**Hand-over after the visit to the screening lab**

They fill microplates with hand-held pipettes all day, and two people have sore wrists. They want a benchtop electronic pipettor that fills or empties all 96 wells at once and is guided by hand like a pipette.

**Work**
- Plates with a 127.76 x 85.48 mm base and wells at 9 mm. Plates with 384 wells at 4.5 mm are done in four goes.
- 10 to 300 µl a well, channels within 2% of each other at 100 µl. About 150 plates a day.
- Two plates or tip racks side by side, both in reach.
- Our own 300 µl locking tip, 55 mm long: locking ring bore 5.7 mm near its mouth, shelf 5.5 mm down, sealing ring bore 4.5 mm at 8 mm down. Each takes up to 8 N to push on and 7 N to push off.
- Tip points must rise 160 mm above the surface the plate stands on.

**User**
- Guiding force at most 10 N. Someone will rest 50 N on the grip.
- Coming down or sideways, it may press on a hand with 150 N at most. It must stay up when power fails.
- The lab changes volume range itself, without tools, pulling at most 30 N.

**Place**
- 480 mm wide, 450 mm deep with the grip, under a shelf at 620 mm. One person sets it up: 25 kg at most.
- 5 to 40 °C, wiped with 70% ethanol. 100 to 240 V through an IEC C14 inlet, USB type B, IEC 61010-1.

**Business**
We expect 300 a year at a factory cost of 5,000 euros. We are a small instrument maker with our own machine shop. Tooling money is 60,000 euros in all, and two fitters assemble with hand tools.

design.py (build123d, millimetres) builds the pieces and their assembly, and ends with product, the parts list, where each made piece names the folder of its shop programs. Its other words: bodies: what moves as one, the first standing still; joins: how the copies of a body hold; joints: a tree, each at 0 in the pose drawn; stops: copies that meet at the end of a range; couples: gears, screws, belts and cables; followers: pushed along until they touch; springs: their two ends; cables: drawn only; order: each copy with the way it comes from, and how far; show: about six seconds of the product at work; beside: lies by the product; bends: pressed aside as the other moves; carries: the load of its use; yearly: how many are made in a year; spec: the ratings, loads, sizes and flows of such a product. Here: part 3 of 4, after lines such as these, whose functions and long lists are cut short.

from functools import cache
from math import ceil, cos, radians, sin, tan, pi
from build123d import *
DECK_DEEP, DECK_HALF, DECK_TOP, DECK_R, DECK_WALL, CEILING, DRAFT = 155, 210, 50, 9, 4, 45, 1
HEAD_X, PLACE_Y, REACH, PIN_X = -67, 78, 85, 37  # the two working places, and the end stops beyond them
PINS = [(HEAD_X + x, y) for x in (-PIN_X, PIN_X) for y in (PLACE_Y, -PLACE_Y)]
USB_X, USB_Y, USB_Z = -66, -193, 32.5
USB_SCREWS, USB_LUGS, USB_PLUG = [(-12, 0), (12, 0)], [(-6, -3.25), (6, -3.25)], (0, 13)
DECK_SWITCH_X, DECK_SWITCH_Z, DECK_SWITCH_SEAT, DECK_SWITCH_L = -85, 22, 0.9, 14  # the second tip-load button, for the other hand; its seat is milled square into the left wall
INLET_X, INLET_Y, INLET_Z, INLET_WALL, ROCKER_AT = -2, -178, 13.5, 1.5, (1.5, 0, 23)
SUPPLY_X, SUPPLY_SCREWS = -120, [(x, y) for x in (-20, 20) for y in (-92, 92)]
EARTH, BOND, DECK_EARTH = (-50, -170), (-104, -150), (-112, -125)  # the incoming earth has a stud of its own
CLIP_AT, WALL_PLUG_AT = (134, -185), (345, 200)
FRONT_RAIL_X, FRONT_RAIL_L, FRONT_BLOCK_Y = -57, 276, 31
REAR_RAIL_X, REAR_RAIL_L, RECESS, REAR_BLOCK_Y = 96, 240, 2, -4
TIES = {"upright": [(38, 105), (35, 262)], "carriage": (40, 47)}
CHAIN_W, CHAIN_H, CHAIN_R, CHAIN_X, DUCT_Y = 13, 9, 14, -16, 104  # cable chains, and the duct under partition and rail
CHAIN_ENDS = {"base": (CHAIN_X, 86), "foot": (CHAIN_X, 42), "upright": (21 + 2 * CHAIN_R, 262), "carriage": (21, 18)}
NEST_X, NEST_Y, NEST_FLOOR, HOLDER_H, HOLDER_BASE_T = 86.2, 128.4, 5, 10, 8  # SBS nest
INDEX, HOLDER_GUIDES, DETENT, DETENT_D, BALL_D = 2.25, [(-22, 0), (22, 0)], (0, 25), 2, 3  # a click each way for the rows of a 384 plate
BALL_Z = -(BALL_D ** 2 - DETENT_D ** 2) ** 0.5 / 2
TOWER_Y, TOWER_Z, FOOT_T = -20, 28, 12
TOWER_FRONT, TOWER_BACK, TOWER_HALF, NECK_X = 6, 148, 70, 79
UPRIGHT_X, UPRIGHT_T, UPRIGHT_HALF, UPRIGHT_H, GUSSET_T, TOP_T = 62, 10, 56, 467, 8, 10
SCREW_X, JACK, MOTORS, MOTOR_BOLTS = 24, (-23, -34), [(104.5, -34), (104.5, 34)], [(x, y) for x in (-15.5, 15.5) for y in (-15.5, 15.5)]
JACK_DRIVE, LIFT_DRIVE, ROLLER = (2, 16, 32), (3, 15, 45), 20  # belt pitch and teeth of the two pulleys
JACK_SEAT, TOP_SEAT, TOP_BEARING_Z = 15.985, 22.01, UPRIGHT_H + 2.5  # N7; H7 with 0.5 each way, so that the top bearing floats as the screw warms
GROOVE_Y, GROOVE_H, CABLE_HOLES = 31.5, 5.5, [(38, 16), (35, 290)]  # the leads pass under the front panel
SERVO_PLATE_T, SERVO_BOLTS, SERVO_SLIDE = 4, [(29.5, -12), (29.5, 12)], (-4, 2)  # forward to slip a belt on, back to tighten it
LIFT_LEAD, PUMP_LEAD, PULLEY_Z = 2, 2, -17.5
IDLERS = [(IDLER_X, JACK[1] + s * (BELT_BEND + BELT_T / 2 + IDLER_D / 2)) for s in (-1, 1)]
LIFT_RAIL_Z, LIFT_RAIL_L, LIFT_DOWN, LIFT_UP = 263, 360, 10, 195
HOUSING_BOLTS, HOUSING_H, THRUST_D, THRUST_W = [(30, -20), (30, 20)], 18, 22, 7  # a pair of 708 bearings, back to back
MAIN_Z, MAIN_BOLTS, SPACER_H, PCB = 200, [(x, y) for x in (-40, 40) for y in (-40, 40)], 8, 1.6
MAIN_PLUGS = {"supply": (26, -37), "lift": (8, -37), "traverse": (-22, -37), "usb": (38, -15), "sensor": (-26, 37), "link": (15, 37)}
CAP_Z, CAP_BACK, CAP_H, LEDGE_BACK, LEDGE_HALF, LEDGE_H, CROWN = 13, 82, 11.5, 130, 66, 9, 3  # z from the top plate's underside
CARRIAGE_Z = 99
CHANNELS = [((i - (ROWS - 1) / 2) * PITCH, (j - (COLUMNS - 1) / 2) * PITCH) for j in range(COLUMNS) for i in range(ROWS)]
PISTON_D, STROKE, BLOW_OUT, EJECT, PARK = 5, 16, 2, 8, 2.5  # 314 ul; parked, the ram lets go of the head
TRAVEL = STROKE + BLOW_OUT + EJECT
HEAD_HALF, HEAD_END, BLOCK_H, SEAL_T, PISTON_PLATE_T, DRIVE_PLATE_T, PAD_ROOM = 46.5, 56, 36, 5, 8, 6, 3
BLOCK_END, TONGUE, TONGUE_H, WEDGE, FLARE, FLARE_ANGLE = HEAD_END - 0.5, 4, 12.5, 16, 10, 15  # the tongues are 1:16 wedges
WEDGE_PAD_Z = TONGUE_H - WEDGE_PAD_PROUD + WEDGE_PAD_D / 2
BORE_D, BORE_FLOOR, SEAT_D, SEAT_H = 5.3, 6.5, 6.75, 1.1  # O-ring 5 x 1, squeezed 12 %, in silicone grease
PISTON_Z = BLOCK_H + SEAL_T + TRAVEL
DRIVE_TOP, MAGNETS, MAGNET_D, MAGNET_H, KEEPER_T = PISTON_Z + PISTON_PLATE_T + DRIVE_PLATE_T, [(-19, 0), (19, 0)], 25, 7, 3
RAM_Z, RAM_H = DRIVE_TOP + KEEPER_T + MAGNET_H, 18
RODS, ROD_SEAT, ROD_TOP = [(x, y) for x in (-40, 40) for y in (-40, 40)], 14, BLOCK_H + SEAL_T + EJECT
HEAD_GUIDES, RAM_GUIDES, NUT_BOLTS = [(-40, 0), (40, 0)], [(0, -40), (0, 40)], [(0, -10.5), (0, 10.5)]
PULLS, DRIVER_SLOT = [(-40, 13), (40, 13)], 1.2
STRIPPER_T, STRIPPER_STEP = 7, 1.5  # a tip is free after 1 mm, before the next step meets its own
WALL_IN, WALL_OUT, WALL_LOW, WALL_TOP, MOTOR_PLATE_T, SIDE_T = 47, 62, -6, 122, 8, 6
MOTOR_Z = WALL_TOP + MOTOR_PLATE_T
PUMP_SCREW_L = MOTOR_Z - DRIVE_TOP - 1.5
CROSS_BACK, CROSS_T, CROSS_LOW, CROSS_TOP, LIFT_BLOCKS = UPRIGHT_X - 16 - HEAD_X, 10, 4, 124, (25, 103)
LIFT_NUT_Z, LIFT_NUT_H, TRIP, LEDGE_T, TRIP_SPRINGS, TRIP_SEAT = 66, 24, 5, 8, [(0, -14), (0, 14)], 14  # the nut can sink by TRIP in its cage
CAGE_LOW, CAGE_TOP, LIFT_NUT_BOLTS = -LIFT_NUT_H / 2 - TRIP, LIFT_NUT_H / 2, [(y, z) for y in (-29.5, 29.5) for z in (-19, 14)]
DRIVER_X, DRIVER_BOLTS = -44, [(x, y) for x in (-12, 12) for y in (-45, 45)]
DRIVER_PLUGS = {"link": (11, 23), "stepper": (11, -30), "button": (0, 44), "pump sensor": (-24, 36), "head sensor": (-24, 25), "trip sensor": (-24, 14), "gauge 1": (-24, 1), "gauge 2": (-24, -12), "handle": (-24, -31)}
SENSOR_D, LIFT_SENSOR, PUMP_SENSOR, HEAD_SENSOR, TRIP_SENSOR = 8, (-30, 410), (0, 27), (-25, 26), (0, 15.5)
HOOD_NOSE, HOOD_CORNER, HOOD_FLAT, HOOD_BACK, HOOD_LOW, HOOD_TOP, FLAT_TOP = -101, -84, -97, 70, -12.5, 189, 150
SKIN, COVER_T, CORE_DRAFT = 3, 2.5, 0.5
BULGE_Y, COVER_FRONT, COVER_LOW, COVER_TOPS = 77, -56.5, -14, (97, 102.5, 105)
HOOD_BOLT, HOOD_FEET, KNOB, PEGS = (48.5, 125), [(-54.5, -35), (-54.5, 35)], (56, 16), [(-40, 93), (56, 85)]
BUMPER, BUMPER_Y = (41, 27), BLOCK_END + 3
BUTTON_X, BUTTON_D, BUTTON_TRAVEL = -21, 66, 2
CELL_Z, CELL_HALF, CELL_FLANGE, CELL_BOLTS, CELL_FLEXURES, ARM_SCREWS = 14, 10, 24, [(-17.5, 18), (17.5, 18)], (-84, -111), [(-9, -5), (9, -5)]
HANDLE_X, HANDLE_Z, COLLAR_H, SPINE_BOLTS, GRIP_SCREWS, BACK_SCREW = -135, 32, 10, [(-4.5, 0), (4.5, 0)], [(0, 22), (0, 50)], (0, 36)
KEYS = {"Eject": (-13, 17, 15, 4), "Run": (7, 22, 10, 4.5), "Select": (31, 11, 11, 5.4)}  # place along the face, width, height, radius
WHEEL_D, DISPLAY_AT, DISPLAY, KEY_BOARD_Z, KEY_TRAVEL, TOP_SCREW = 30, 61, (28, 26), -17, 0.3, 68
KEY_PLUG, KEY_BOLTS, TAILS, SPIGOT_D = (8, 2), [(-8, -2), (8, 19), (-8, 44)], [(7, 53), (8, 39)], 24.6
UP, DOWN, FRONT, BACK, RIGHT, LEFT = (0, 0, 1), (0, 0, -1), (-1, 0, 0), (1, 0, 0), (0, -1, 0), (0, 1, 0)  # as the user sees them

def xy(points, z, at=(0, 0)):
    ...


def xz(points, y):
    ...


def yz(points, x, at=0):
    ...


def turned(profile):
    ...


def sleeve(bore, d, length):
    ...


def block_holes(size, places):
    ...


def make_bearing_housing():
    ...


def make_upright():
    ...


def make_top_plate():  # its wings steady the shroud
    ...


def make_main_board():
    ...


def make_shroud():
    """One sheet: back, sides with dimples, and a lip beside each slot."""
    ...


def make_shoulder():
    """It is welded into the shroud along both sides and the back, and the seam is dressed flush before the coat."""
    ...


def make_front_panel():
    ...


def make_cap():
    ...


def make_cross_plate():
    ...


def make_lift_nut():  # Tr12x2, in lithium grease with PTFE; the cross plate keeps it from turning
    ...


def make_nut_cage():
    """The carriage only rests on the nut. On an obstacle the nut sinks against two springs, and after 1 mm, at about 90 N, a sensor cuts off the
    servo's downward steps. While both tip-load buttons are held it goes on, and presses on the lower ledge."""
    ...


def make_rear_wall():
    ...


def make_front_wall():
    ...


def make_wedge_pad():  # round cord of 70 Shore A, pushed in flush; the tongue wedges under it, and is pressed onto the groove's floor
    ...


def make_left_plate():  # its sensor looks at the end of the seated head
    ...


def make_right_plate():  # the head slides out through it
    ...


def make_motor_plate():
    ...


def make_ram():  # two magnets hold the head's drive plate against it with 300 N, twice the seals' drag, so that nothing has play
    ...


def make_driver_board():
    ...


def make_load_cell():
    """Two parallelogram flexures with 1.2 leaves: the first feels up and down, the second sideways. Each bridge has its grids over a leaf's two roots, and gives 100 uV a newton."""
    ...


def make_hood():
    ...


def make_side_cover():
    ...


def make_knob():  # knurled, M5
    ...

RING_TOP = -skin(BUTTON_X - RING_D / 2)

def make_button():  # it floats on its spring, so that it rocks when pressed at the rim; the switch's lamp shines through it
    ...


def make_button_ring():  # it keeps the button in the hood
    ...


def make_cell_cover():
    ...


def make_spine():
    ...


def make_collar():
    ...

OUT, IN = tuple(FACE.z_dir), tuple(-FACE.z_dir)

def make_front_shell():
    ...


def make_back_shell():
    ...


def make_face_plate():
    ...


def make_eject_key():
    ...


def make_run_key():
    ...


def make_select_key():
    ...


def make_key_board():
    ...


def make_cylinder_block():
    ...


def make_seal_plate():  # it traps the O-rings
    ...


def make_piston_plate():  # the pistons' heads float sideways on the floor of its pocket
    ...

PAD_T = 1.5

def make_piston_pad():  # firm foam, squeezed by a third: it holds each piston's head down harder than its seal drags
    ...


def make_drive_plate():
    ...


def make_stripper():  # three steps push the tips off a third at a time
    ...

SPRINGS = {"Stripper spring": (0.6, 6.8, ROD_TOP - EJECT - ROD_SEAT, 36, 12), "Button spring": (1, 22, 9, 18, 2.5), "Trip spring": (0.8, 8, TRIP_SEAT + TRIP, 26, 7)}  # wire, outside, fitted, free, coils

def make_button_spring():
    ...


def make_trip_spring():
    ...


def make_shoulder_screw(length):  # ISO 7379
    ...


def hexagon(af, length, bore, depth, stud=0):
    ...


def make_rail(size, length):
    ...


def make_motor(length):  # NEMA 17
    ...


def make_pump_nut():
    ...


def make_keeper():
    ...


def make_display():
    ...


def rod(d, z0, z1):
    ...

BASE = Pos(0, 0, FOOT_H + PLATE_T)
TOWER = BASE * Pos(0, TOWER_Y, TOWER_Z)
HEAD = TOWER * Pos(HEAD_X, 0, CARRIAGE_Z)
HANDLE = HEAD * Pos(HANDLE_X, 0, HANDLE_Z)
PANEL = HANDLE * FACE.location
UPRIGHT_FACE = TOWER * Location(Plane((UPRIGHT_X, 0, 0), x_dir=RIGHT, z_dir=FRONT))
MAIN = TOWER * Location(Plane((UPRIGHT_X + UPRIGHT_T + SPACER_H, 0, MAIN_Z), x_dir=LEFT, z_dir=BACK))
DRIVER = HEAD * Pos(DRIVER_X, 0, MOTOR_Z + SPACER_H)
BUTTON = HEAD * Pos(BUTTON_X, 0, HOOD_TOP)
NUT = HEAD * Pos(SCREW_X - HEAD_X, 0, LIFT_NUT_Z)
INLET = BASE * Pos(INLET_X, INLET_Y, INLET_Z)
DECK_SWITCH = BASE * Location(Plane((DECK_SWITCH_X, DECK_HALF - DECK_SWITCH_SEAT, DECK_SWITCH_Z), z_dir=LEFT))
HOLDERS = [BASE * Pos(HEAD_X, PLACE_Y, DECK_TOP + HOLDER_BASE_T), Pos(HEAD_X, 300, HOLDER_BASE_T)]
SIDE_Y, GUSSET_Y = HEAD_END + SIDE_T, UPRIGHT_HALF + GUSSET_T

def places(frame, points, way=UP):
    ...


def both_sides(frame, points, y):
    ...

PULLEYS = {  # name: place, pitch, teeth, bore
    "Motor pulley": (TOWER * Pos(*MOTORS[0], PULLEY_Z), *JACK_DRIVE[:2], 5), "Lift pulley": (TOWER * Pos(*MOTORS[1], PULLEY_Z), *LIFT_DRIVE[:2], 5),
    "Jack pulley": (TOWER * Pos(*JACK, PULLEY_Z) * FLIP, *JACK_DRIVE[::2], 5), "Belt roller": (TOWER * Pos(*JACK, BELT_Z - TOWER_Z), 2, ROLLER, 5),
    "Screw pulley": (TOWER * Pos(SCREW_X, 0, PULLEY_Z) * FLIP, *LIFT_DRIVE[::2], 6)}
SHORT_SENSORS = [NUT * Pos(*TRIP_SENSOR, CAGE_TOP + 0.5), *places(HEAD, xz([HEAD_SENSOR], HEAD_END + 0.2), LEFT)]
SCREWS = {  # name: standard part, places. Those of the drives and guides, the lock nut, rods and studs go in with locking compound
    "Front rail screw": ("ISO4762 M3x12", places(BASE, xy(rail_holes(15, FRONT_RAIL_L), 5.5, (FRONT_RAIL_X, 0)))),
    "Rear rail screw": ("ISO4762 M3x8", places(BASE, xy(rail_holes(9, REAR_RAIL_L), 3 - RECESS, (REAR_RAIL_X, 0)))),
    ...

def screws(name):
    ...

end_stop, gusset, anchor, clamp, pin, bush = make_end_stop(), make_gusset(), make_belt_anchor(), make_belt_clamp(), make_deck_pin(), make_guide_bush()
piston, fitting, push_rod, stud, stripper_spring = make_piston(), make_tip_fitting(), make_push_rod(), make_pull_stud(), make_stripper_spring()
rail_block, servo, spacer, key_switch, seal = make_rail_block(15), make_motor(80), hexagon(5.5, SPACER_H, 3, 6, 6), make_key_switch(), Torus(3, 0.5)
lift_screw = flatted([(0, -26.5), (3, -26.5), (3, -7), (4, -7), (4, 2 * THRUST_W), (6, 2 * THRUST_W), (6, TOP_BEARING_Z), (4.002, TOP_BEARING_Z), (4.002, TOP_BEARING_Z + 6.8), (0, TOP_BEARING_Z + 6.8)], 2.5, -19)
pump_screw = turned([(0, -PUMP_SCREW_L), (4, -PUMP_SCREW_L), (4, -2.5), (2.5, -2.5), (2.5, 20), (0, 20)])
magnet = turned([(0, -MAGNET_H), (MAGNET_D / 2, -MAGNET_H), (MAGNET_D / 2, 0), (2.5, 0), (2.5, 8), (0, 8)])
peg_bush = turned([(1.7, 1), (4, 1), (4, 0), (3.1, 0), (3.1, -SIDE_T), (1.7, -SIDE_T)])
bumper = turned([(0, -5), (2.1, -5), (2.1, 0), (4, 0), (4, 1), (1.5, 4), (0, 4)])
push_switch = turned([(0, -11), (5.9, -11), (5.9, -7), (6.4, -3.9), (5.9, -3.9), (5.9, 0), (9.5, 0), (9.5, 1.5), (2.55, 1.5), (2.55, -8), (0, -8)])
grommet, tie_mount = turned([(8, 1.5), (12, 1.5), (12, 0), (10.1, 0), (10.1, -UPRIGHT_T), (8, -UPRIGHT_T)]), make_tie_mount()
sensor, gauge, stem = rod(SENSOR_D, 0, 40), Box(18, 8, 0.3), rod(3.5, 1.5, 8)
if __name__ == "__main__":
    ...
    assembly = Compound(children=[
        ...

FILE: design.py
        TOWER * Pos(SCREW_X, 0, 0) * make_bearing_housing(),  # Bearing housing-1
        *[TOWER * Pos(SCREW_X, 0, z) * sleeve(13.4, THRUST_D, THRUST_W) for z in (0, THRUST_W)],  # Thrust bearing
        *[TOWER * Pos(SCREW_X, 0, z) * sleeve(8, 13, THRUST_W) for z in (0, THRUST_W)],  # Thrust bearing inner
        TOWER * Pos(SCREW_X, 0, TOP_BEARING_Z) * sleeve(12.9, 22, 7),  # Top bearing-1
        TOWER * Pos(SCREW_X, 0, TOP_BEARING_Z) * sleeve(8, 12.5, 7),  # Top bearing inner-1
        TOWER * Pos(SCREW_X, 0, 0) * lift_screw,  # Lift screw-1
        TOWER * Pos(SCREW_X, 0, -4) * turned([(4, 0), (7.5, 0), (7.5, 3), (6, 4), (4, 4)]),  # Lock nut-1
        TOWER * Pos(UPRIGHT_X, 0, 0) * make_upright(),  # Upright-1
        *[at * grommet for at in places(TOWER, yz(CABLE_HOLES, UPRIGHT_X), FRONT)],  # Grommet
        *[TOWER * Pos(0, y, 0) * gusset for y in (UPRIGHT_HALF, -GUSSET_Y)],  # Gusset
        UPRIGHT_FACE * Pos(0, LIFT_RAIL_Z, 0) * make_rail(15, LIFT_RAIL_L),  # Lift rail-1
        TOWER * Pos(0, 0, UPRIGHT_H) * make_top_plate(),  # Top plate-1
        *[at * spacer for at in places(MAIN, xy(MAIN_BOLTS, -SPACER_H)) + places(DRIVER, xy(DRIVER_BOLTS, -SPACER_H))],  # Spacer
        MAIN * make_main_board(),  # Main board-1
        *[at * sensor for at in places(TOWER, yz([LIFT_SENSOR], UPRIGHT_X - 15), BACK) + places(HEAD, xy([PUMP_SENSOR], RAM_Z + RAM_H + PARK + 0.3))],  # Sensor
        *[at * rod(SENSOR_D, 0, 16) for at in SHORT_SENSORS],  # Short sensor
        *[at * hexagon(13, 4, SENSOR_D, 4) for at in places(TOWER, yz([LIFT_SENSOR], UPRIGHT_X + UPRIGHT_T), BACK) + places(HEAD, xy([PUMP_SENSOR], WALL_TOP), DOWN) + places(NUT, xy([TRIP_SENSOR], CAGE_TOP + LEDGE_T)) + places(HEAD, xz([HEAD_SENSOR], SIDE_Y), LEFT)],  # Sensor nut
        TOWER * Pos(TOWER_FRONT, 0, 0) * make_front_panel(),  # Front panel-1
        TOWER * make_shroud(),  # Shroud-1
        TOWER * make_shoulder(),  # Shoulder-1
        TOWER * Pos(0, 0, UPRIGHT_H + CAP_Z) * make_cap(),  # Cap-1
        *[UPRIGHT_FACE * Pos(0, CARRIAGE_Z + z, 0) * rail_block for z in LIFT_BLOCKS],  # Lift block
        HEAD * Pos(CROSS_BACK, 0, 0) * make_cross_plate(),  # Cross plate-1
        NUT * make_lift_nut(),  # Lift nut-1
        NUT * make_nut_cage(),  # Nut cage-1
        *[at * make_trip_spring() for at in places(NUT, xy(TRIP_SPRINGS, CAGE_LOW))],  # Trip spring
        HEAD * Pos(0, HEAD_END, 0) * make_left_plate(),  # Left plate-1
        HEAD * Pos(0, -SIDE_Y, 0) * make_right_plate(),  # Right plate-1
        HEAD * make_rear_wall(),  # Rear wall-1
        HEAD * make_front_wall(),  # Front wall-1
        *[HEAD * Location(Plane((s * WALL_IN, 0, WEDGE_PAD_Z), z_dir=(-s, 0, 0))) * make_wedge_pad() for s in (1, -1)],  # Wedge pad
        HEAD * Pos(0, 0, WALL_TOP) * make_motor_plate(),  # Motor plate-1
        *[at * bush for at in places(HEAD, xy(RAM_GUIDES, MOTOR_Z))],  # Guide bush
        HEAD * Pos(0, 0, MOTOR_Z) * make_motor(40),  # Stepper-1
        HEAD * Pos(0, 0, MOTOR_Z) * pump_screw,  # Pump screw-1
        HEAD * Pos(0, 0, RAM_Z) * make_ram(),  # Ram-1
        *[at * magnet for at in places(HEAD, xy(MAGNETS, RAM_Z))],  # Magnet
        HEAD * Pos(0, 0, RAM_Z + RAM_H) * make_pump_nut(),  # Pump nut-1
        *[at * make_shoulder_screw(50) for at in places(HEAD, xy(RAM_GUIDES, RAM_Z + RAM_H))],  # Ram guide
        DRIVER * make_driver_board(),  # Driver board-1
        HEAD * Pos(0, 0, CELL_Z) * make_load_cell(),  # Load cell-1
        *[HEAD * at * gauge for at in (Pos(CELL_FLEXURES[0], 0, CELL_Z + CELL_HALF + 0.15), Pos(CELL_FLEXURES[1], CELL_HALF + 0.15, CELL_Z) * Rot(90, 0, 0))],  # Strain gauge
        *[at * sleeve(4.3, 8, TOWER_HALF - SKIN - SIDE_Y) for at in both_sides(HEAD, [HOOD_BOLT], SIDE_Y)],  # Hood spacer
        HEAD * make_hood(),  # Hood-1
        HEAD * Pos(HANDLE_X, 0, 0) * make_cell_cover(),  # Cell cover-1
        HEAD * make_side_cover(),  # Side cover-1
        *[at * peg_bush for at in places(HEAD, xz(PEGS, -SIDE_Y), RIGHT)],  # Peg bush
        places(HEAD, xz([BUMPER], -BUMPER_Y), LEFT)[0] * bumper,  # Bumper-1
        places(HEAD, xz([KNOB], -BULGE_Y), RIGHT)[0] * make_knob(),  # Knob-1
        BUTTON * Pos(0, 0, BUTTON_TRAVEL) * make_button(),  # Button-1
        BUTTON * Pos(0, 0, RING_TOP - 2) * make_button_ring(),  # Button ring-1
        BUTTON * make_button_spring(),  # Button spring-1
        BUTTON * push_switch,  # Button switch-1
        BUTTON * rod(5, -5, BUTTON_TRAVEL + 7),  # Button plunger-1
        HANDLE * make_spine(),  # Spine-1
        HANDLE * Pos(0, 7, -4) * Box(8, 4, 7),  # Handle connector-1
        HANDLE * make_collar(),  # Collar-1
        HANDLE * make_front_shell(),  # Front shell-1
        HANDLE * make_back_shell(),  # Back shell-1
        HANDLE * make_face_plate(),  # Face plate-1
        PANEL * Pos(0, DISPLAY_AT, -3) * make_display(),  # Display-1
        PANEL * Pos(0, KEYS["Select"][0], -1.5) * sleeve(12, WHEEL_D, 2),  # Touch wheel-1
        PANEL * Pos(0, 0, KEY_BOARD_Z - PCB) * make_key_board(),  # Key board-1
        *[PANEL * Pos(0, k[0], KEY_BOARD_Z) * key_switch for k in KEYS.values()],  # Key switch
        *[PANEL * Pos(0, k[0], KEY_BOARD_Z) * stem for k in KEYS.values()],  # Key stem
        PANEL * Pos(0, KEYS["Eject"][0], KEY_BOARD_Z + 5.5) * make_eject_key(),  # Eject key-1
        PANEL * Pos(0, KEYS["Run"][0], KEY_BOARD_Z + 5.5) * make_run_key(),  # Run key-1
        PANEL * Pos(0, KEYS["Select"][0], KEY_BOARD_Z + 5.5) * make_select_key(),  # Select key-1
        HEAD * make_cylinder_block(),  # Cylinder block-1
        *[at * fitting for at in places(HEAD, xy(CHANNELS, 0))],  # Tip fitting
        *[at * seal for at in places(HEAD, xy(CHANNELS, BLOCK_H - SEAT_H + 0.5))],  # Piston seal
        HEAD * Pos(0, 0, BLOCK_H) * make_seal_plate(),  # Seal plate-1
        *[at * make_shoulder_screw(DRIVE_TOP - BLOCK_H) for at in places(HEAD, xy(HEAD_GUIDES, BLOCK_H))],  # Head guide
        *[at * piston for at in places(HEAD, xy(CHANNELS, PISTON_Z + PISTON_PLATE_T - PAD_ROOM))],  # Piston
        HEAD * Pos(0, 0, PISTON_Z + PISTON_PLATE_T - PAD_T) * make_piston_pad(),  # Piston pad-1
        HEAD * Pos(0, 0, PISTON_Z) * make_piston_plate(),  # Piston plate-1
        HEAD * Pos(0, 0, PISTON_Z + PISTON_PLATE_T) * make_drive_plate(),  # Drive plate-1
        *[at * make_keeper() for at in places(HEAD, xy(MAGNETS, DRIVE_TOP))],  # Keeper
        *[at * stud for at in places(HEAD, xz(PULLS, -BLOCK_END), RIGHT)],  # Pull stud

        HEAD * Pos(0, 0, -STRIPPER_T) * make_stripper(),  # Stripper-1
        *[at * push_rod for at in places(HEAD, xy(RODS, 0))],  # Push rod
        *[at * stripper_spring for at in places(HEAD, xy(RODS, ROD_SEAT))],  # Stripper spring
        *screws("Front rail screw"),  # Front rail screw
        *screws("Rear rail screw"),  # Rear rail screw
        *screws("Supply screw"),  # Supply screw
        *screws("Earth screw"),  # Earth screw
        *screws("Tie screw"),  # Tie screw
        *screws("Chain screw"),  # Chain screw
        *screws("Traverse stop screw"),  # Traverse stop screw
        *screws("Anchor screw"),  # Anchor screw
        *screws("Clamp screw"),  # Clamp screw
        *screws("Deck screw"),  # Deck screw
        *screws("USB screw"),  # USB screw
        *screws("Front block screw"),  # Front block screw
        *screws("Rear block screw"),  # Rear block screw
        *screws("Servo screw"),  # Servo screw
        *screws("Servo plate screw"),  # Servo plate screw
        *screws("Idler screw"),  # Idler screw
        *screws("Housing screw"),  # Housing screw
        *screws("Upright screw"),  # Upright screw
        *screws("Gusset screw"),  # Gusset screw
        *screws("Gusset foot screw"),  # Gusset foot screw
        *screws("Lift rail screw"),  # Lift rail screw
        *screws("Lift stop screw"),  # Lift stop screw
        *screws("Top plate screw"),  # Top plate screw
        *screws("Panel foot screw"),  # Panel foot screw
        *screws("Panel top screw"),  # Panel top screw
        *screws("Main board screw"),  # Main board screw
        *screws("Shroud screw"),  # Shroud screw
        *screws("Cap screw"),  # Cap screw
        *screws("Set screw"),  # Set screw
        *screws("Lift block screw"),  # Lift block screw
        *screws("Lift nut screw"),  # Lift nut screw
        *screws("Wall screw"),  # Wall screw
        *screws("Arm screw"),  # Arm screw
        *screws("Motor plate screw"),  # Motor plate screw
        *screws("Stepper screw"),  # Stepper screw
        *screws("Driver board screw"),  # Driver board screw
        *screws("Pump nut screw"),  # Pump nut screw
        *screws("Cell screw"),  # Cell screw
        *screws("Hood screw"),  # Hood screw
        *screws("Hood foot screw"),  # Hood foot screw
        *screws("Cell cover screw"),  # Cell cover screw
        *screws("Button screw"),  # Button screw
        *screws("Spine screw"),  # Spine screw
        *screws("Grip screw"),  # Grip screw
        *screws("Grip back screw"),  # Grip back screw
        *screws("Grip top screw"),  # Grip top screw
        *screws("Key board screw"),  # Key board screw
        *screws("Seal plate screw"),  # Seal plate screw
        *screws("Drive plate screw"),  # Drive plate screw
        *screws("Keeper screw"),  # Keeper screw
    ])


ALU, STEEL, WHITE, NYLON = "aluminium 6061-T6", "stainless steel 303", "#eceef0 paint", "PA12"
MADE = {
    (ALU, "aluminium"): ["Bottom plate", "End stop", "Belt anchor", "Holder base", "Plate holder", "Foot plate", "Servo plate", "Block pad", "Idler spacer", "Bearing housing", "Upright", "Gusset", "Top plate", "Cross plate", "Nut cage", "Left plate", "Right plate",
                         "Rear wall", "Front wall", "Motor plate", "Ram", "Load cell", "Spine", "Cylinder block", "Seal plate", "Piston plate", "Drive plate", "Stripper"],
    ("aluminium A356", WHITE): ["Deck", "Cap"], ("aluminium 5052-H32", WHITE): ["Shroud", "Shoulder", "Front panel"], ("aluminium 5052-H32", "aluminium"): ["Belt clamp", "Button ring"],
    ("PC-ABS V0", "#eceef0 plastic"): ["Hood", "Side cover"], (NYLON, WHITE): ["Cell cover", "Collar", "Front shell", "Back shell"], (NYLON, "#eceef0 plastic"): ["Button"],
    (NYLON, "black paint"): ["Face plate", "Eject key", "Run key", "Select key"],
    (STEEL, "stainless steel"): ["Jack shaft", "Knob", "Tip fitting", "Push rod", "Pull stud"], (STEEL, "blackened steel"): ["Deck pin"],
    ("stainless steel 304", "stainless steel"): ["Piston", *SPRINGS], ("phosphor bronze", "bronze"): ["Lift nut", "Guide bush"], ("foam", "black rubber"): ["Piston pad"], ("rubber NBR", "black rubber"): ["Wedge pad"],
    ("FR4", "green plastic"): ["Main board", "Driver board", "Key board", "USB board"]}


def thread(male, d, pitch, a, b):
    return {"male": male, "d": d, "pitch": pitch, "from": list(a), "to": list(b)}


def bought(name, material, finish, grams, *threads):
    return {"bought": name, "material": material, "finish": finish, "grams": grams, **({"threads": list(threads)} if threads else {})}


def tapped(points, z0, z1):
    return [thread(False, 3, 0.5, (x, y, z0), (x, y, z1)) for x, y in points]


def pulley(pitch, teeth, bore):
    return bought(f"GT{pitch} timing pulley {teeth} teeth bore {bore}", "aluminium", "aluminium", pitch * teeth / 5, thread(False, 3, 0.5, (bore / 2, 0, 6.5), (bore / 2 + 4, 0, 6.5)))


def shoulder_screw(length):
    return bought(f"shoulder screw ISO 7379 6x{length} M5", "stainless steel", "stainless steel", length / 4 + 4, thread(True, 5, 0.8, (0, 0, 0), (0, 0, -9.5)))


SERVO = "brushless servo motor NEMA 17 24 V 60 W 0.45 Nm peak with encoder and driver"  # the traverse's driver is limited to 0.15 Nm, which is 47 N at the tower; the lift's to 0.05 Nm on its way up, while the nut carries the carriage
STEPPER = "stepper motor NEMA 17 x 40 24 V 10 W 1.5 A 0.45 Nm with thrust bearings, ball screw 8x2 and preloaded nut, 800 N"
FRONT_GUIDE, REAR_GUIDE, LIFT_GUIDE = f"linear guide MGN15 x {FRONT_RAIL_L}", f"linear guide MGN9 x {REAR_RAIL_L}", f"linear guide MGN15 x {LIFT_RAIL_L}"
OPEN_BELT, PUSH, TACT = "GT2 timing belt 6 mm, open length", "snap-in momentary push switch 12 mm 24 V with 5 V lamp, 3 mm travel, makes at 0.5 mm", "tactile switch 6x6x8 3.5 N"
ENTRY, PLUNGER, THRUST = "snap-in power entry module IEC C14 250 V with fuse T3.15 A and two-pole switch", "press-fit ball plunger 4 x 5, 2.5 to 6 N", "angular contact ball bearing 708, matched pair"
GUARDED = "snap-in momentary push switch 16 mm 24 V with raised collar, 2 mm travel"
pieces = {name: {"folder": name.lower().replace(" ", "_"), "material": material, "finish": finish} for (material, finish), names in MADE.items() for name in names}
pieces |= {name: {"bought": part, "finish": "stainless steel"} for name, (part, _) in SCREWS.items()}
pieces |= {
    "Foot": bought("rubber foot 20 x 9 with M4 stud", "rubber", "light grey rubber", 5, thread(True, 4, 0.7, (0, 0, 0), (0, 0, 8))),
    "Front rail": bought(FRONT_GUIDE, "steel", "steel", 295), "Front block": bought(FRONT_GUIDE, "steel", "steel", 60, *tapped(block_holes(15, (0,)), 16, 12)),
    "Rear rail": bought(REAR_GUIDE, "steel", "steel", 90), "Rear block": bought(REAR_GUIDE, "steel", "steel", 16, *tapped(block_holes(9, (0,)), 10, 7)),
    "Lift rail": bought(LIFT_GUIDE, "steel", "steel", 380), "Lift block": bought(LIFT_GUIDE, "steel", "steel", 60, *tapped(block_holes(15, (0,)), 16, 12)),
    "Traverse belt": bought(OPEN_BELT, "rubber", "black rubber", 3), "Belt loop": bought(OPEN_BELT, "rubber", "black rubber", 0.6),
    "Jack belt": bought("GT2 timing belt 6 x 304", "rubber", "black rubber", 3), "Lift belt": bought("GT3 timing belt 6 x 267", "rubber", "black rubber", 2),
    **{name: pulley(*sizes) for name, (_, *sizes) in PULLEYS.items()},
    "Servo": bought(SERVO, "steel", "black paint", 600, *tapped(MOTOR_BOLTS, 0, 5)), "Servo shaft": bought(SERVO, "steel", "steel", 6),
    "Stepper": bought(STEPPER, "steel", "black paint", 350, *tapped(MOTOR_BOLTS, 0, 5)),
    "Pump screw": bought(STEPPER, "steel", "steel", 21, thread(True, 8, PUMP_LEAD, (0, 0, -2.5), (0, 0, -PUMP_SCREW_L))),
    "Pump nut": bought(STEPPER, "steel", "steel", 25, thread(False, 8, PUMP_LEAD, (0, 0, 0), (0, 0, 16))),
    "Magnet": bought("neodymium pot magnet 25 x 7 with M5 stud, 150 N", "steel", "nickel", 27, thread(True, 5, 0.8, (0, 0, 0), (0, 0, 8))),
    "Keeper": bought("countersunk steel disc 25 x 3 for pot magnets", "steel", "nickel", 11), "Dowel": {"bought": "ISO2338 4x12"},
    "Holder screw": bought("shoulder screw 4x4 M3", "stainless steel", "stainless steel", 1.5, thread(True, 3, 0.5, (0, 0, 0), (0, 0, 4))),
    "Ball plunger": bought(PLUNGER, "stainless steel", "stainless steel", 0.3), "Plunger ball": bought(PLUNGER, "stainless steel", "stainless steel", 0.1),
    **{f"{name} chain": bought(f"cable chain 13 x 9 x {length} with end brackets", "PA6", "black plastic", 6) for name, length in (("Deck", 200), ("Lift", 250))},
    "Peg bush": bought("flanged rubber bush 6 x 3.4 x 6", "rubber", "black rubber", 0.2), "Bumper": bought("push-in rubber bumper 8 x 4", "rubber", "black rubber", 0.2),
    "Handle connector": bought("4-pole wire-to-wire connector 1.25 mm", "PA6", "white plastic", 0.3),
    "Lift screw": bought("trapezoidal lead screw Tr12x2 x 503 with machined ends", "steel", "steel", 340, thread(True, 12, LIFT_LEAD, (0, 0, 2 * THRUST_W), (0, 0, TOP_BEARING_Z)), thread(True, 8, 1, (0, 0, 0), (0, 0, -7))),
    "Lock nut": bought("bearing lock nut M8x1", "steel", "steel", 4, thread(False, 8, 1, (0, 0, 0), (0, 0, 4))),
    "Jack bearing": bought("flanged ball bearing F625", "steel", "steel", 4), "Jack bearing inner": bought("flanged ball bearing F625", "steel", "steel", 1),
    **{name + ring: {"bought": f"BEARING {size}"} for name, size in (("Idler", 624), ("Top bearing", 608)) for ring in ("", " inner")},
    "Thrust bearing": bought(THRUST, "steel", "steel", 9), "Thrust bearing inner": bought(THRUST, "steel", "steel", 3),
    "Ram guide": shoulder_screw(50), "Head guide": shoulder_screw(DRIVE_TOP - BLOCK_H), "Piston seal": {"bought": "ORING 5x1", "material": "rubber FKM"},
    "Spacer": bought("hexagon spacer M3x8 male-female", "brass", "brass", 1.5, thread(True, 3, 0.5, (0, 0, 0), (0, 0, -6)), thread(False, 3, 0.5, (0, 0, 8), (0, 0, 2))),
    "Hood spacer": bought("round spacer 8 x 4.3 x 5", "PA6", "white plastic", 0.2), "Tie mount": bought("screw-fixed cable tie mount with tie", "PA6", "white plastic", 0.5),
    "Grommet": bought("flanged rubber grommet 20 x 16", "rubber", "black rubber", 1.8),
    "Sensor": bought("inductive proximity sensor M8x1 x 40, all metals at 2 mm, NPN, 24 V 0.2 W", "stainless steel", "stainless steel", 12, thread(True, SENSOR_D, 1, (0, 0, 0), (0, 0, 40))),
    "Short sensor": bought("inductive proximity sensor M8x1 x 16 with side cable, all metals at 1.5 mm, NPN, 24 V 0.2 W", "stainless steel", "stainless steel", 5, thread(True, SENSOR_D, 1, (0, 0, 0), (0, 0, 16))),
    "Sensor nut": {"bought": "ISO4035 M8x1"}, "Power supply": bought("enclosed power supply 100-240 V to 24 V 200 W with input fuse and overload protection", "aluminium", "aluminium", 470),
    "Earth terminal": bought("ring terminal M4 with toothed washer", "copper", "tin", 0.35),
    "Mains inlet": bought(ENTRY, "PA6", "black plastic", 22), "Rocker": bought(ENTRY, "PA6", "black plastic", 0.5),
    "Cord socket": bought("mains cord connector IEC C13", "PVC", "#c4c6c0 plastic", 25), "Wall plug": bought("mains plug NEMA 5-15", "PVC", "#c4c6c0 plastic", 25),
    "Cord clip": bought("self-adhesive cord clip 7 mm", "PA6", "black plastic", 1), "USB socket": bought("USB type B socket", "steel", "steel", 3),
    "Strain gauge": bought("foil strain gauge full bridge for double-bending beams, grids 13 apart, 1000 ohm 5 V", "polyimide", "orange plastic", 0.1),
    "Button switch": bought(PUSH, "PA6", "black plastic", 4), "Button plunger": bought(PUSH, "PA6", "black plastic", 0.5),
    "Deck switch": bought(GUARDED, "PA6", "black plastic", 6), "Deck plunger": bought(GUARDED, "PA6", "white plastic", 1),
    "Key switch": bought(TACT, "PA6", "black plastic", 0.3), "Key stem": bought(TACT, "PA6", "black plastic", 0.1),
    "Display": bought("LCD display module 1.4 inch I2C 5 V 0.2 W", "glass", "#5b8fe0 plastic", 5), "Touch wheel": bought("capacitive touch wheel sensor 30 mm I2C 5 V", "PC", "dark grey plastic", 2),
    "Microplate": bought("microplate 96 wells", "PS", "clear", 60) | {"prop": True}}
pieces["Lift nut"]["threads"] = [thread(False, 12, LIFT_LEAD, (0, 0, -LIFT_NUT_H / 2), (0, 0, LIFT_NUT_H / 2))]
for name, male, host, spots, d, pitch, z in (("Deck pin", (-1, -5), "Deck", PINS, 3, 0.5, (DECK_TOP, CEILING)), ("Tip fitting", (1, 5), "Cylinder block", CHANNELS, 4, 0.5, (0, BORE_FLOOR)),
                                             ("Push rod", (-1, -5), "Stripper", RODS, 3, 0.5, (STRIPPER_T, 0))):
    pieces[name]["threads"] = [thread(True, d, pitch, (0, 0, male[0]), (0, 0, male[1]))]
    pieces[host]["threads"] = [thread(False, d, pitch, (x, y, z[0]), (x, y, z[1])) for x, y in spots]
pieces["Pull stud"]["threads"] = [thread(True, 4, 0.7, (0, 0, -1.2), (0, 0, -5.9))]
pieces["Cylinder block"]["threads"] += [thread(False, 4, 0.7, (x, -BLOCK_END, z), (x, 7.5 - BLOCK_END, z)) for x, z in PULLS]
pieces["Knob"]["threads"] = [thread(True, 5, 0.8, (0, 0, -14.5), (0, 0, -20.8))]
pieces["Right plate"]["threads"] = [thread(False, 5, 0.8, *xz([KNOB], 0), *xz([KNOB], SIDE_T))]

COUNT = {name: len(at) for name, (_, at) in SCREWS.items()} | dict.fromkeys(("Tip fitting", "Piston", "Piston seal"), len(CHANNELS)) | dict.fromkeys(("Foot", "Deck pin", "Push rod", "Stripper spring"), 4) | dict.fromkeys(
    ("Belt anchor", "Belt clamp", "Front block", "Lift block", "Servo", "Gusset", "Jack bearing", "Jack bearing inner", "Guide bush", "Ram guide", "Head guide", "Strain gauge", "Hood spacer", "Grommet",
     "Servo plate", "Idler spacer", "Idler inner", "Thrust bearing", "Thrust bearing inner", "Trip spring", "Magnet", "Keeper", "Pull stud", "Peg bush", "Wedge pad", "Short sensor"), 2) | {"Key switch": 3, "Key stem": 3}


def copies(names):
    """'Foot, Spacer 1 4' gives all feet and the spacers 1 to 4."""
    out = []
    for words in (n.split() for n in names.split(", ")):
        name, span = " ".join(w for w in words if not w.isdigit()), [int(w) for w in words if w.isdigit()]
        out += [f"{name}-{k}" for k in (range(span[0], span[-1] + 1) if span else range(1, COUNT.get(name, 1) + 1))]
    return out


def put(names, way=None, travel=40, **more):
    return {"put": [names] if names[0] == "@" else copies(names), **({"from": list(way), "travel": travel} if way else {}), **more}


def drive_in(*names):
    """Screws go in along their own axes, those of one name and direction in one step."""
    steps = {}
    for copy in copies(", ".join(names)):
        name, k = copy.split("-")
        steps.setdefault((name, tuple(round(v, 4) + 0 for v in SCREWS[name][1][int(k) - 1].z_axis.direction)), []).append(copy)
    return [{"put": some, "from": list(way), "travel": 32} for (_, way), some in steps.items()]


def group(name, *steps):
    return {"group": name, "steps": list(steps)}


def spot(frame, x=0, y=0, z=0):
    return [round(v, 3) for v in (frame * Pos(x, y, z)).position]


def joint(name, kind, on, moves, at, axis, span=None, **more):
    return {"name": name, "type": kind, "on": on, "moves": moves, "at": at, "axis": list(axis), **({"range": list(span)} if span else {}), **more}


def cable(d, finish, *points):
    return {"d": d, "finish": finish, "through": [[body, spot(frame, *p)] for body, frame, ps in points for p in ps]}


def lead(body, frame, plug, way=1):
    return body, frame, [(*plug, PCB), (*plug, PCB + 14)][::way]


def mains(colour, *points):
    return cable(2.5, f"{colour} plastic", ("frame", BASE, points))


def bow(y, z, angles):
    """Half a turn of a cable chain."""
    return [(y + CHAIN_R * cos(radians(a)), z + CHAIN_R * sin(radians(a))) for a in angles]


# The chains' links are drawn as a plain run between their brackets
DECK_RUN = [("frame", BASE, [(CHAIN_X, 98, 6), (CHAIN_X, 115, 6), *[(CHAIN_X, *q) for q in bow(132, 6 + CHAIN_R, range(-90, 91, 45))]]), ("tower", TOWER, [(CHAIN_X, 60, 6), (CHAIN_X, 54, 6)])]
LIFT_RUN = [("tower", TOWER, [*[(54, CHAIN_ENDS["upright"][0], z) for z in (250, 180, 100)], *[(54, *q) for q in bow(21 + CHAIN_R, 77, range(0, -181, -45))]]), ("carriage", HEAD, [(121, 21, 0), (121, 21, 6)])]


def trailing(d, start, y, plug):
    duct = [(-103, DUCT_Y + y, 3), *[(x, DUCT_Y + y, -2.8) for x in (-95, -66, -40)], (-32, 100 + y, 3), (-31 + y, 80, 5), (-24, 72 + y, 6), (CHAIN_X - y, 82, 6.3)]
    tower = [(CHAIN_X - y, 44, 6.3), (-11, GROOVE_Y + 2 + y, 3), *[(x, GROOVE_Y + y, -2.8) for x in (-4, 10)], (26, 35 + y, 8), *[(x, 38 + y, 16) for x in (55, 72)], (79, 38 + y, 32), (80, 38 + y, 105), (94, 38 + y, 135)]
    return cable(d, WIRE, ("frame", BASE, start + duct), *DECK_RUN, ("tower", TOWER, tower), lead("tower", MAIN, MAIN_PLUGS[plug], -1))


def from_driver(plug, d, way, *more):
    return cable(d, WIRE, lead("carriage", DRIVER, DRIVER_PLUGS[plug]), ("carriage", HEAD, way), *more)


def holder_steps(k):
    return [group(f"holder {k}", put(f"Holder base {k}"), put(f"Ball plunger {k}, Plunger ball {k}", UP), put(f"Plate holder {k}", UP), put(f"Holder screw {2 * k - 1} {2 * k}", DOWN)),
            put(f"@holder {k}", path=[[0, 0, 8], [-160, 0, 0]])]


def act(name, moved, start, end, grip_on, at, by, curve, hold="Bottom plate-1"):
    return {"act": name, "joint": moved, "from": start, "to": end, "grip": grip_on, "at": at, "hold": hold, "by": by, "curve": curve, "source": "worked"}


LEFT_END, RIGHT_END, WIRE = REACH - TOWER_Y, -REACH - TOWER_Y, "dark grey plastic"
JACK_RATIO, LIFT_RATIO = (small / large for _, small, large in (JACK_DRIVE, LIFT_DRIVE))
TRAVERSE_TURN, LIFT_TURN, PUMP_TURN = 360 / (2 * ROLLER) / JACK_RATIO, 360 / LIFT_LEAD / LIFT_RATIO, 360 / PUMP_LEAD  # motor degrees a mm
product = {
    "name": "Benchtop 96-channel electronic pipettor", "yearly": 300, "pieces": pieces,
    "bodies": {
        "frame": [],
        "tower": copies("Front block, Rear block, Block pad, Foot plate, Servo plate, Servo, Jack belt, Lift belt, Belt loop, Jack bearing, Idler spacer, Idler inner, Bearing housing, Thrust bearing, Top bearing, Upright, Gusset, Lift rail, "
                        "Top plate, End stop 3 4, Grommet, Tie mount 1 2, Tie screw 1 2, Deck chain 2, Lift chain 1, Chain screw 2 3, Spacer 1 4, Main board, Sensor 1, Sensor nut 1, Front panel, Shroud, Shoulder, Cap, Front block screw, "
                        "Rear block screw, Servo screw, Servo plate screw, Idler screw, Housing screw, Upright screw, Gusset screw, "
                        "Gusset foot screw, Lift rail screw, Lift stop screw, Top plate screw, Panel foot screw, Panel top screw, Main board screw, Shroud screw, Cap screw"),
        "traverse rotor": copies("Servo shaft 1, Motor pulley, Set screw 1"), "lift rotor": copies("Servo shaft 2, Lift pulley, Set screw 2"), "rocker": copies("Rocker"), "deck plunger": copies("Deck plunger"),
        "jack": copies("Jack shaft, Jack bearing inner, Jack pulley, Belt roller, Set screw 3 4"), "idler 1": copies("Idler 1"), "idler 2": copies("Idler 2"),
        "spindle": copies("Lift screw, Thrust bearing inner, Top bearing inner, Lock nut, Screw pulley, Set screw 5"), "nut": copies("Lift nut"),
        "carriage": copies("Lift block, Cross plate, Nut cage, Trip spring, Left plate, Right plate, Rear wall, Front wall, Wedge pad, Dowel 3 10, Peg bush, Motor plate, Guide bush, Stepper, Spacer 5 8, Driver board, Sensor 2, Short sensor, "
                           "Sensor nut 2 4, Load cell, Strain gauge, Hood spacer, Tie mount 3, Tie screw 3, Lift chain 2, Chain screw 4, Hood, Cell cover, Button spring, Button switch, Spine, Handle connector, Collar, "
                           "Front shell, Back shell, Face plate, Display, Touch wheel, Key board, Key switch, Lift block screw, Lift nut screw, Wall screw, Arm screw, Motor plate screw, Stepper screw, "
                           "Driver board screw, Cell screw, Hood screw, Hood foot screw, Cell cover screw, Spine screw, Grip screw, Grip back screw, Grip top screw, Key board screw"),
        "pump rotor": copies("Pump screw"), "ram": copies("Ram, Magnet, Pump nut, Ram guide, Pump nut screw"),
        "head": copies("Cylinder block, Tip fitting, Piston seal, Seal plate, Head guide, Seal plate screw, Stripper spring, Pull stud"),
        "pistons": copies("Piston, Piston plate, Piston pad, Drive plate, Keeper, Keeper screw, Drive plate screw"), "stripper": copies("Stripper, Push rod"),
        **{f"holder {k}": copies(f"Plate holder {k}, Holder screw {2 * k - 1} {2 * k}") for k in (1, 2)}, **{f"ball {k}": copies(f"Plunger ball {k}") for k in (1, 2)},
        "cover": copies("Side cover, Bumper"), "knob": copies("Knob"), "button": copies("Button, Button ring, Button screw"), "plunger": copies("Button plunger"),
        **{f"{k.lower()} key": copies(f"{k} key, Key stem {i + 1}") for i, k in enumerate(KEYS)},
        "microplate": copies("Microplate")},
    "joins": [["Mains inlet-1", "Deck-1", "snap"], ["Deck switch-1", "Deck-1", "snap"], ["Cord clip-1", "Bottom plate-1", "glue"], ["USB socket-1", "USB board-1", "solder"],
              ["Cord socket-1", "Mains inlet-1", "press"],  # it is plugged in, and its contacts grip it
              *[[fitting, "Cylinder block-1", "glue"] for fitting in copies("Tip fitting")],  # thread sealant
              *[[pin, "Deck-1", "glue"] for pin in copies("Deck pin")],  # likewise
              *[[dowel, host, "press"] for dowel, host in zip(copies("Dowel 1 10"), ["Bottom plate-1"] * 2 + (["Front wall-1"] * 2 + ["Rear wall-1"] * 2) * 2)],
              *[j for k in (1, 2) for j in ([f"Ball plunger-{k}", f"Holder base-{k}", "press"], [f"Peg bush-{k}", "Right plate-1", "press"])], ["Bumper-1", "Side cover-1", "press"],
              ["Wedge pad-1", "Rear wall-1", "press"], ["Wedge pad-2", "Front wall-1", "press"],
              *[["Traverse belt-1", f"Belt clamp-{k}", "clamp"] for k in (1, 2)],
              *[j for k in (1, 2) for j in ([f"Jack bearing-{k}", "Foot plate-1", "press"], [f"Grommet-{k}", "Upright-1", "press"])],
              *[j for k in (1, 2) for j in ([f"Jack bearing inner-{k}", "Jack shaft-1", "glue"], [f"Guide bush-{k}", "Motor plate-1", "glue"])],  # retaining compound
              ["Shoulder-1", "Shroud-1", "weld"], ["Hood spacer-1", "Left plate-1", "glue"], ["Hood spacer-2", "Right plate-1", "glue"],
              ["Top bearing inner-1", "Lift screw-1", "press"], ["Button switch-1", "Hood-1", "snap"], ["Handle connector-1", "Spine-1", "glue"], ["Holder base-1", "Deck-1", "rests"],
              *[[f"Strain gauge-{k}", "Load cell-1", "glue"] for k in (1, 2)], ["Collar-1", "Spine-1", "glue"], ["Face plate-1", "Front shell-1", "glue"], ["Display-1", "Face plate-1", "glue"], ["Touch wheel-1", "Face plate-1", "glue"],
              *[j for i, k in enumerate(KEYS) for j in ([f"Key switch-{i + 1}", "Key board-1", "solder"], [f"{k} key-1", f"Key stem-{i + 1}", "glue"])]],
    "joints": [
        joint("traverse", "slide", "frame", "tower", spot(TOWER, FRONT_RAIL_X, 0, -20), LEFT, (RIGHT_END, LEFT_END)),  # its servo finds home gently on the left stop
        joint("traverse motor", "hinge", "tower", "traverse rotor", spot(TOWER, *MOTORS[0]), UP, [v * TRAVERSE_TURN for v in (RIGHT_END, LEFT_END)]),
        joint("jack", "hinge", "tower", "jack", spot(TOWER, *JACK), UP), *[joint(f"idler {k}", "hinge", "tower", f"idler {k}", spot(TOWER, *q, 5), UP) for k, q in enumerate(IDLERS, 1)],
        joint("lift", "slide", "tower", "carriage", spot(TOWER, UPRIGHT_X - 8, 0, CARRIAGE_Z + LIFT_NUT_Z), UP, (-LIFT_DOWN, LIFT_UP)),
        joint("trip", "slide", "carriage", "nut", spot(NUT), UP, (-TRIP, 0)),
        joint("lift motor", "hinge", "tower", "lift rotor", spot(TOWER, *MOTORS[1]), DOWN, [v * LIFT_TURN for v in (-LIFT_DOWN, LIFT_UP)]),
        joint("spindle", "hinge", "tower", "spindle", spot(TOWER, SCREW_X), DOWN),
        joint("pump motor", "hinge", "carriage", "pump rotor", spot(HEAD, 0, 0, MOTOR_Z), DOWN, (-TRAVEL * PUMP_TURN, PARK * PUMP_TURN)),
        joint("ram", "slide", "carriage", "ram", spot(HEAD, *RAM_GUIDES[0], WALL_TOP), UP, (-TRAVEL, PARK)),
        joint("knob", "screw", "carriage", "knob", spot(HEAD, KNOB[0], -SIDE_Y, KNOB[1]), RIGHT, (0, 2700), pitch=0.8, comes_out=True),
        joint("cover", "slide", "carriage", "cover", spot(HEAD, PEGS[0][0], -SIDE_Y, PEGS[0][1]), RIGHT, (0, 25), comes_out=True, after={"knob": 2700}),
        joint("head", "slide", "carriage", "head", spot(HEAD, 0, 0, 5), RIGHT, (0, 135), comes_out=True, holds_by=["Wedge pad-1", "Cylinder block-1"], after={"pump motor": PARK * PUMP_TURN, "knob": 2700, "cover": 25}),
        joint("pistons", "slide", "head", "pistons", spot(HEAD, *HEAD_GUIDES[0], DRIVE_TOP - 3), UP, (-TRAVEL, 0)),
        joint("stripper", "slide", "head", "stripper", spot(HEAD, *RODS[0], 7), UP, (-EJECT, 0)),
        joint("mains", "hinge", "frame", "rocker", spot(INLET, *ROCKER_AT), UP, (0, 20), holds_by=["Mains inlet-1", "Rocker-1"]),
        joint("deck plunger", "slide", "frame", "deck plunger", spot(DECK_SWITCH), RIGHT, (0, 2), holds_by=["Deck switch-1", "Deck plunger-1"]),
        joint("button", "slide", "carriage", "button", spot(BUTTON), DOWN, (0, BUTTON_TRAVEL)),
        joint("plunger", "slide", "carriage", "plunger", spot(BUTTON), DOWN, (0, BUTTON_TRAVEL), holds_by=["Button switch-1", "Button plunger-1"]),
        *[j for k, at in enumerate(HOLDERS, 1) for j in (joint(f"index {k}", "slide", "frame", f"holder {k}", spot(at), BACK, (-INDEX, INDEX), holds_by=[f"Plunger ball-{k}", f"Plate holder-{k}"]),
                                                         joint(f"detent {k}", "slide", "frame", f"ball {k}", spot(at, *DETENT, BALL_Z), UP, (-0.5, 0), holds_by=[f"Ball plunger-{k}", f"Plunger ball-{k}"]))],
        *[joint(f"{k.lower()} key", "slide", "carriage", f"{k.lower()} key", spot(PANEL, 0, KEYS[k][0], KEY_BOARD_Z + 3), IN, (0, KEY_TRAVEL), holds_by=[f"Key switch-{i + 1}", f"Key stem-{i + 1}"]) for i, k in enumerate(KEYS)],
        joint("microplate", "slide", "holder 1", "microplate", spot(HOLDERS[0], 0, 0, NEST_FLOOR), UP, (0, 8), comes_out=True, holds_by="hand", after={"traverse motor": RIGHT_END * TRAVERSE_TURN})],
    "stops": [{"joint": j, "at": at, "between": copies(pair)} for j, at, pair in (
        ("traverse", RIGHT_END, "Foot plate, End stop 1"), ("traverse", LEFT_END, "Foot plate, End stop 2"), ("lift", -LIFT_DOWN, "Cross plate, End stop 3"), ("lift", LIFT_UP, "Cross plate, End stop 4"),
        ("trip", 0, "Lift nut, Nut cage"), ("trip", -TRIP, "Lift nut, Nut cage"), ("ram", PARK, "Ram, Guide bush 1"),
        ("ram", -TRAVEL, "Ram guide 1, Guide bush 1"), ("pistons", 0, "Drive plate, Head guide 1"), ("pistons", -TRAVEL, "Piston plate, Seal plate"),
        ("stripper", 0, "Stripper, Cylinder block"), ("head", 0, "Cylinder block, Front wall"), ("button", 0, "Button ring, Hood"), ("button", BUTTON_TRAVEL, "Button, Hood"),
        ("microplate", 0, "Microplate, Plate holder"), *[(f"index {k}", s * INDEX, f"Holder screw {2 * k}, Holder base {k}") for k in (1, 2) for s in (-1, 1)])],
    "couples": [
        {"follows": "jack", "drive": "traverse motor", "between": copies("Jack pulley, Motor pulley"), "belt": "Jack belt-1", "ratio": JACK_RATIO},
        {"follows": "traverse", "drive": "jack", "between": copies("Belt loop, Belt roller"), "friction": True, "ratio": 2 * ROLLER / 360},  # ten of the roller's teeth mesh with the belt's
        *[{"follows": f"idler {k}", "drive": "traverse", "between": copies(f"Idler {k}, Traverse belt"), "friction": True} for k in (1, 2)],
        {"follows": "spindle", "drive": "lift motor", "between": copies("Screw pulley, Lift pulley"), "belt": "Lift belt-1", "ratio": LIFT_RATIO},
        {"follows": "lift", "drive": "spindle", "ratio": LIFT_LEAD / 360, "between": copies("Lift nut, Lift screw")},
        {"follows": "ram", "drive": "pump motor", "ratio": PUMP_LEAD / 360, "between": copies("Pump nut, Pump screw")}],
    "bends": [copies(pair) for pair in ("Bumper, Cylinder block", "Wedge pad 1, Cylinder block", "Wedge pad 2, Cylinder block", "Peg bush 1, Side cover", "Peg bush 2, Side cover")],
    "followers": [{"joint": "pistons", "between": copies("Keeper 1, Magnet 1"), "toward": 1}, {"joint": "stripper", "between": copies("Push rod 1, Piston plate"), "toward": 1},
                  {"joint": "plunger", "between": copies("Button plunger, Button"), "toward": -1}, *[{"joint": f"detent {k}", "between": copies(f"Plunger ball {k}, Plate holder {k}"), "toward": 1} for k in (1, 2)]],
    "springs": [*[{"copy": f"Stripper spring-{k + 1}", "from": ["head", spot(HEAD, *q, ROD_SEAT)], "to": ["stripper", spot(HEAD, *q, ROD_TOP - EJECT)]} for k, q in enumerate(RODS)],
                *[{"copy": f"Trip spring-{k}", "from": ["carriage", spot(NUT, *q, CAGE_LOW)], "to": ["nut", spot(NUT, *q, CAGE_LOW + TRIP + TRIP_SEAT)]} for k, q in enumerate(TRIP_SPRINGS, 1)],
                {"copy": "Button spring-1", "from": ["carriage", spot(BUTTON)], "to": ["button", spot(BUTTON, 0, 0, BUTTON_TRAVEL + 7)]}],
    "cables": [
        cable(7, "#c4c6c0 plastic", ("frame", BASE, [(INLET_X + 42, INLET_Y, INLET_Z), (80, -181, 10), (*CLIP_AT, 5.2), (153, -183, 4.5), (178, -170, -5)]),
              ("frame", Pos(), [(203, -147, 4), (233, -108, 4), (278, -29, 4), (291, 31, 4), (294, 100, 4), (290, 180, 4), (250, 225, 4), (200, 190, 4), (200, 110, 4), (240, 78, 6), (295, 84, 12),
                                (340, 115, 4), (325, 165, 5), (280, 215, 12), (235, 245, 12), (190, 170, 12), (230, 100, 12), (290, 100, 13), (332, 135, 13), (*WALL_PLUG_AT, 10)])),
        # Live and neutral leave the inlet's fuse and switch in insulated receptacles, sleeved and tied together
        mains("brown", (INLET_X - 21, INLET_Y + 7, INLET_Z + 6), (-40, -172, 18), (-60, -174, 13), (-85, -174, 15), (-106, -140, 16), (SUPPLY_X - 4, -100, 14), (SUPPLY_X - 4, -86, 14)),
        mains("blue", (INLET_X - 21, INLET_Y - 7, INLET_Z + 6), (-40, -181, 18), (-60, -178, 17), (-86, -177, 19), (-102, -138, 19), (SUPPLY_X + 4, -100, 14), (SUPPLY_X + 4, -86, 14)),
        mains("green-yellow", (INLET_X - 21, INLET_Y, INLET_Z - 6), (-34, INLET_Y, 6), (EARTH[0] + 8, EARTH[1] - 5, 3), (EARTH[0] + 3, EARTH[1] - 3, 0.8)),
        mains("green-yellow", (SUPPLY_X - 12, -86, 14), (SUPPLY_X - 8, -115, 8), (BOND[0] - 8, BOND[1] + 8, 3), (BOND[0] - 3, BOND[1] + 3, 0.8)),
        mains("green-yellow", (DECK_EARTH[0] - 4, DECK_EARTH[1], USB_Z - 0.8), (-124, -135, 24), (-120, -160, 8), (BOND[0] - 8, BOND[1] - 8, 3), (BOND[0] - 3, BOND[1] - 3, 0.8)),
        trailing(5, [(SUPPLY_X + 8, 86, 14), (-111, 98, 11)], -2, "supply"),
        # The second button's two wires are joined to spare cores of the supply's cable, beside its 24 V terminals
        cable(2.5, WIRE, ("frame", BASE, [(DECK_SWITCH_X, DECK_HALF - DECK_SWITCH_SEAT - DECK_SWITCH_L, DECK_SWITCH_Z), (-86, 180, 21), (-104, 150, 18), (-126, 108, 15), (SUPPLY_X - 8, 98, 14), (SUPPLY_X - 8, 86, 14)])),
        trailing(3.5, [(USB_X + USB_PLUG[0], USB_Y + USB_PLUG[1], USB_Z), (USB_X - 4, -175, 40), (-90, -168, 39), (-98, -140, 36), (-100, -80, 29), (-104, 88, 29), (-110, 104, 16)], 2.3, "usb"),
        cable(CHAIN_H, "black plastic", *DECK_RUN), cable(CHAIN_H, "black plastic", *LIFT_RUN),
        *[cable(4, WIRE, lead("tower", MAIN, MAIN_PLUGS[name]), ("tower", TOWER, [(*m, 110), (*m, SERVO_PLATE_T + 80)])) for name, m in zip(("traverse", "lift"), MOTORS)],
        cable(2.5, WIRE, lead("tower", MAIN, MAIN_PLUGS["sensor"]), ("tower", TOWER, [(100, LIFT_SENSOR[0], 390), (96, *LIFT_SENSOR), (UPRIGHT_X + 25, *LIFT_SENSOR)])),
        cable(5, WIRE, lead("tower", MAIN, MAIN_PLUGS["link"]), ("tower", TOWER, [(88, 36, 249), (80, *TIES["upright"][1]), (81, 35, 280), (72, *CABLE_HOLES[1]), (58, *CABLE_HOLES[1]), (55, 46, 278), (54, *CHAIN_ENDS["upright"])]), *LIFT_RUN,
              ("carriage", HEAD, [(121, 21, 20), (117, 34, 40), (116, 38, 110), (112, 42, 130), (100, 55, 130), (88, 59, 129), (70, 59, 133), (54, 52, 140), (*TIES["carriage"], MOTOR_Z + 8), (15, 52, 148), (0, 52, 152)]), lead("carriage", DRIVER, DRIVER_PLUGS["link"], -1)),
        from_driver("stepper", 4, [(-26, -15, 158), (-21, -10, 157)]), from_driver("pump sensor", 2.5, [(-30, 32, 166), (*PUMP_SENSOR, 166), (*PUMP_SENSOR, RAM_Z + RAM_H + PARK + 40.3)]),
        from_driver("head sensor", 2, [(-80, 36, 142), (-76, 56, 70), (-64, 64.5, 36), (-45, 66, 28), (HEAD_SENSOR[0] - 4, HEAD_END + 14, HEAD_SENSOR[1])]),
        from_driver("trip sensor", 2, [(-30, 44, 158), (15, 56, 154), (54, 56, 145), (70, 59, 139), (88, 59, 135), (96, 44, 120), (92, 28, 94)], ("carriage", NUT, [(0, TRIP_SENSOR[1] + 4, CAGE_TOP + 14.5)])),
        from_driver("button", 4, [(-38, 15, 170), (-31, 2, 174), (BUTTON_X - 5, 0, HOOD_TOP - 11)]),
        from_driver("gauge 1", 1.5, [(-80, 2, 140), (-82, 0, 50), (CELL_FLEXURES[0], 0, CELL_Z + CELL_HALF + 0.3)]),
        from_driver("gauge 2", 1.5, [(-80, -6, 140), (-80, 12, 50), (-88, 13, 17), (-102, 13, CELL_Z), (CELL_FLEXURES[1], CELL_HALF + 0.3, CELL_Z)]),

        # The handle's lead has a loop of 60 to spare, so that it is plugged to the spine outside the cell cover
        from_driver("handle", 4, [(-82, -30, 140), (-80, -40, 80), (-80, -20, 45), (-86, 14, 60), (-84, 22, 40), (-90, 13, 25), (-105, 13, 25), (-124, 9, 26.3)], ("carriage", HANDLE, [(4, 7, -4)])),
        cable(4, WIRE, ("carriage", HANDLE, [(0, 7.5, -0.5), (0, 8.5, 4), (0, 8.5, 12), (-2, 8.5, 58)]), ("carriage", PANEL, [(*KEY_PLUG, KEY_BOARD_Z - 7), (*KEY_PLUG, KEY_BOARD_Z - PCB)])),
        *[cable(1.5, WIRE, ("carriage", PANEL, [(*q, KEY_BOARD_Z), (*q, z)])) for q, z in zip(TAILS, (-3, -1.5))]],
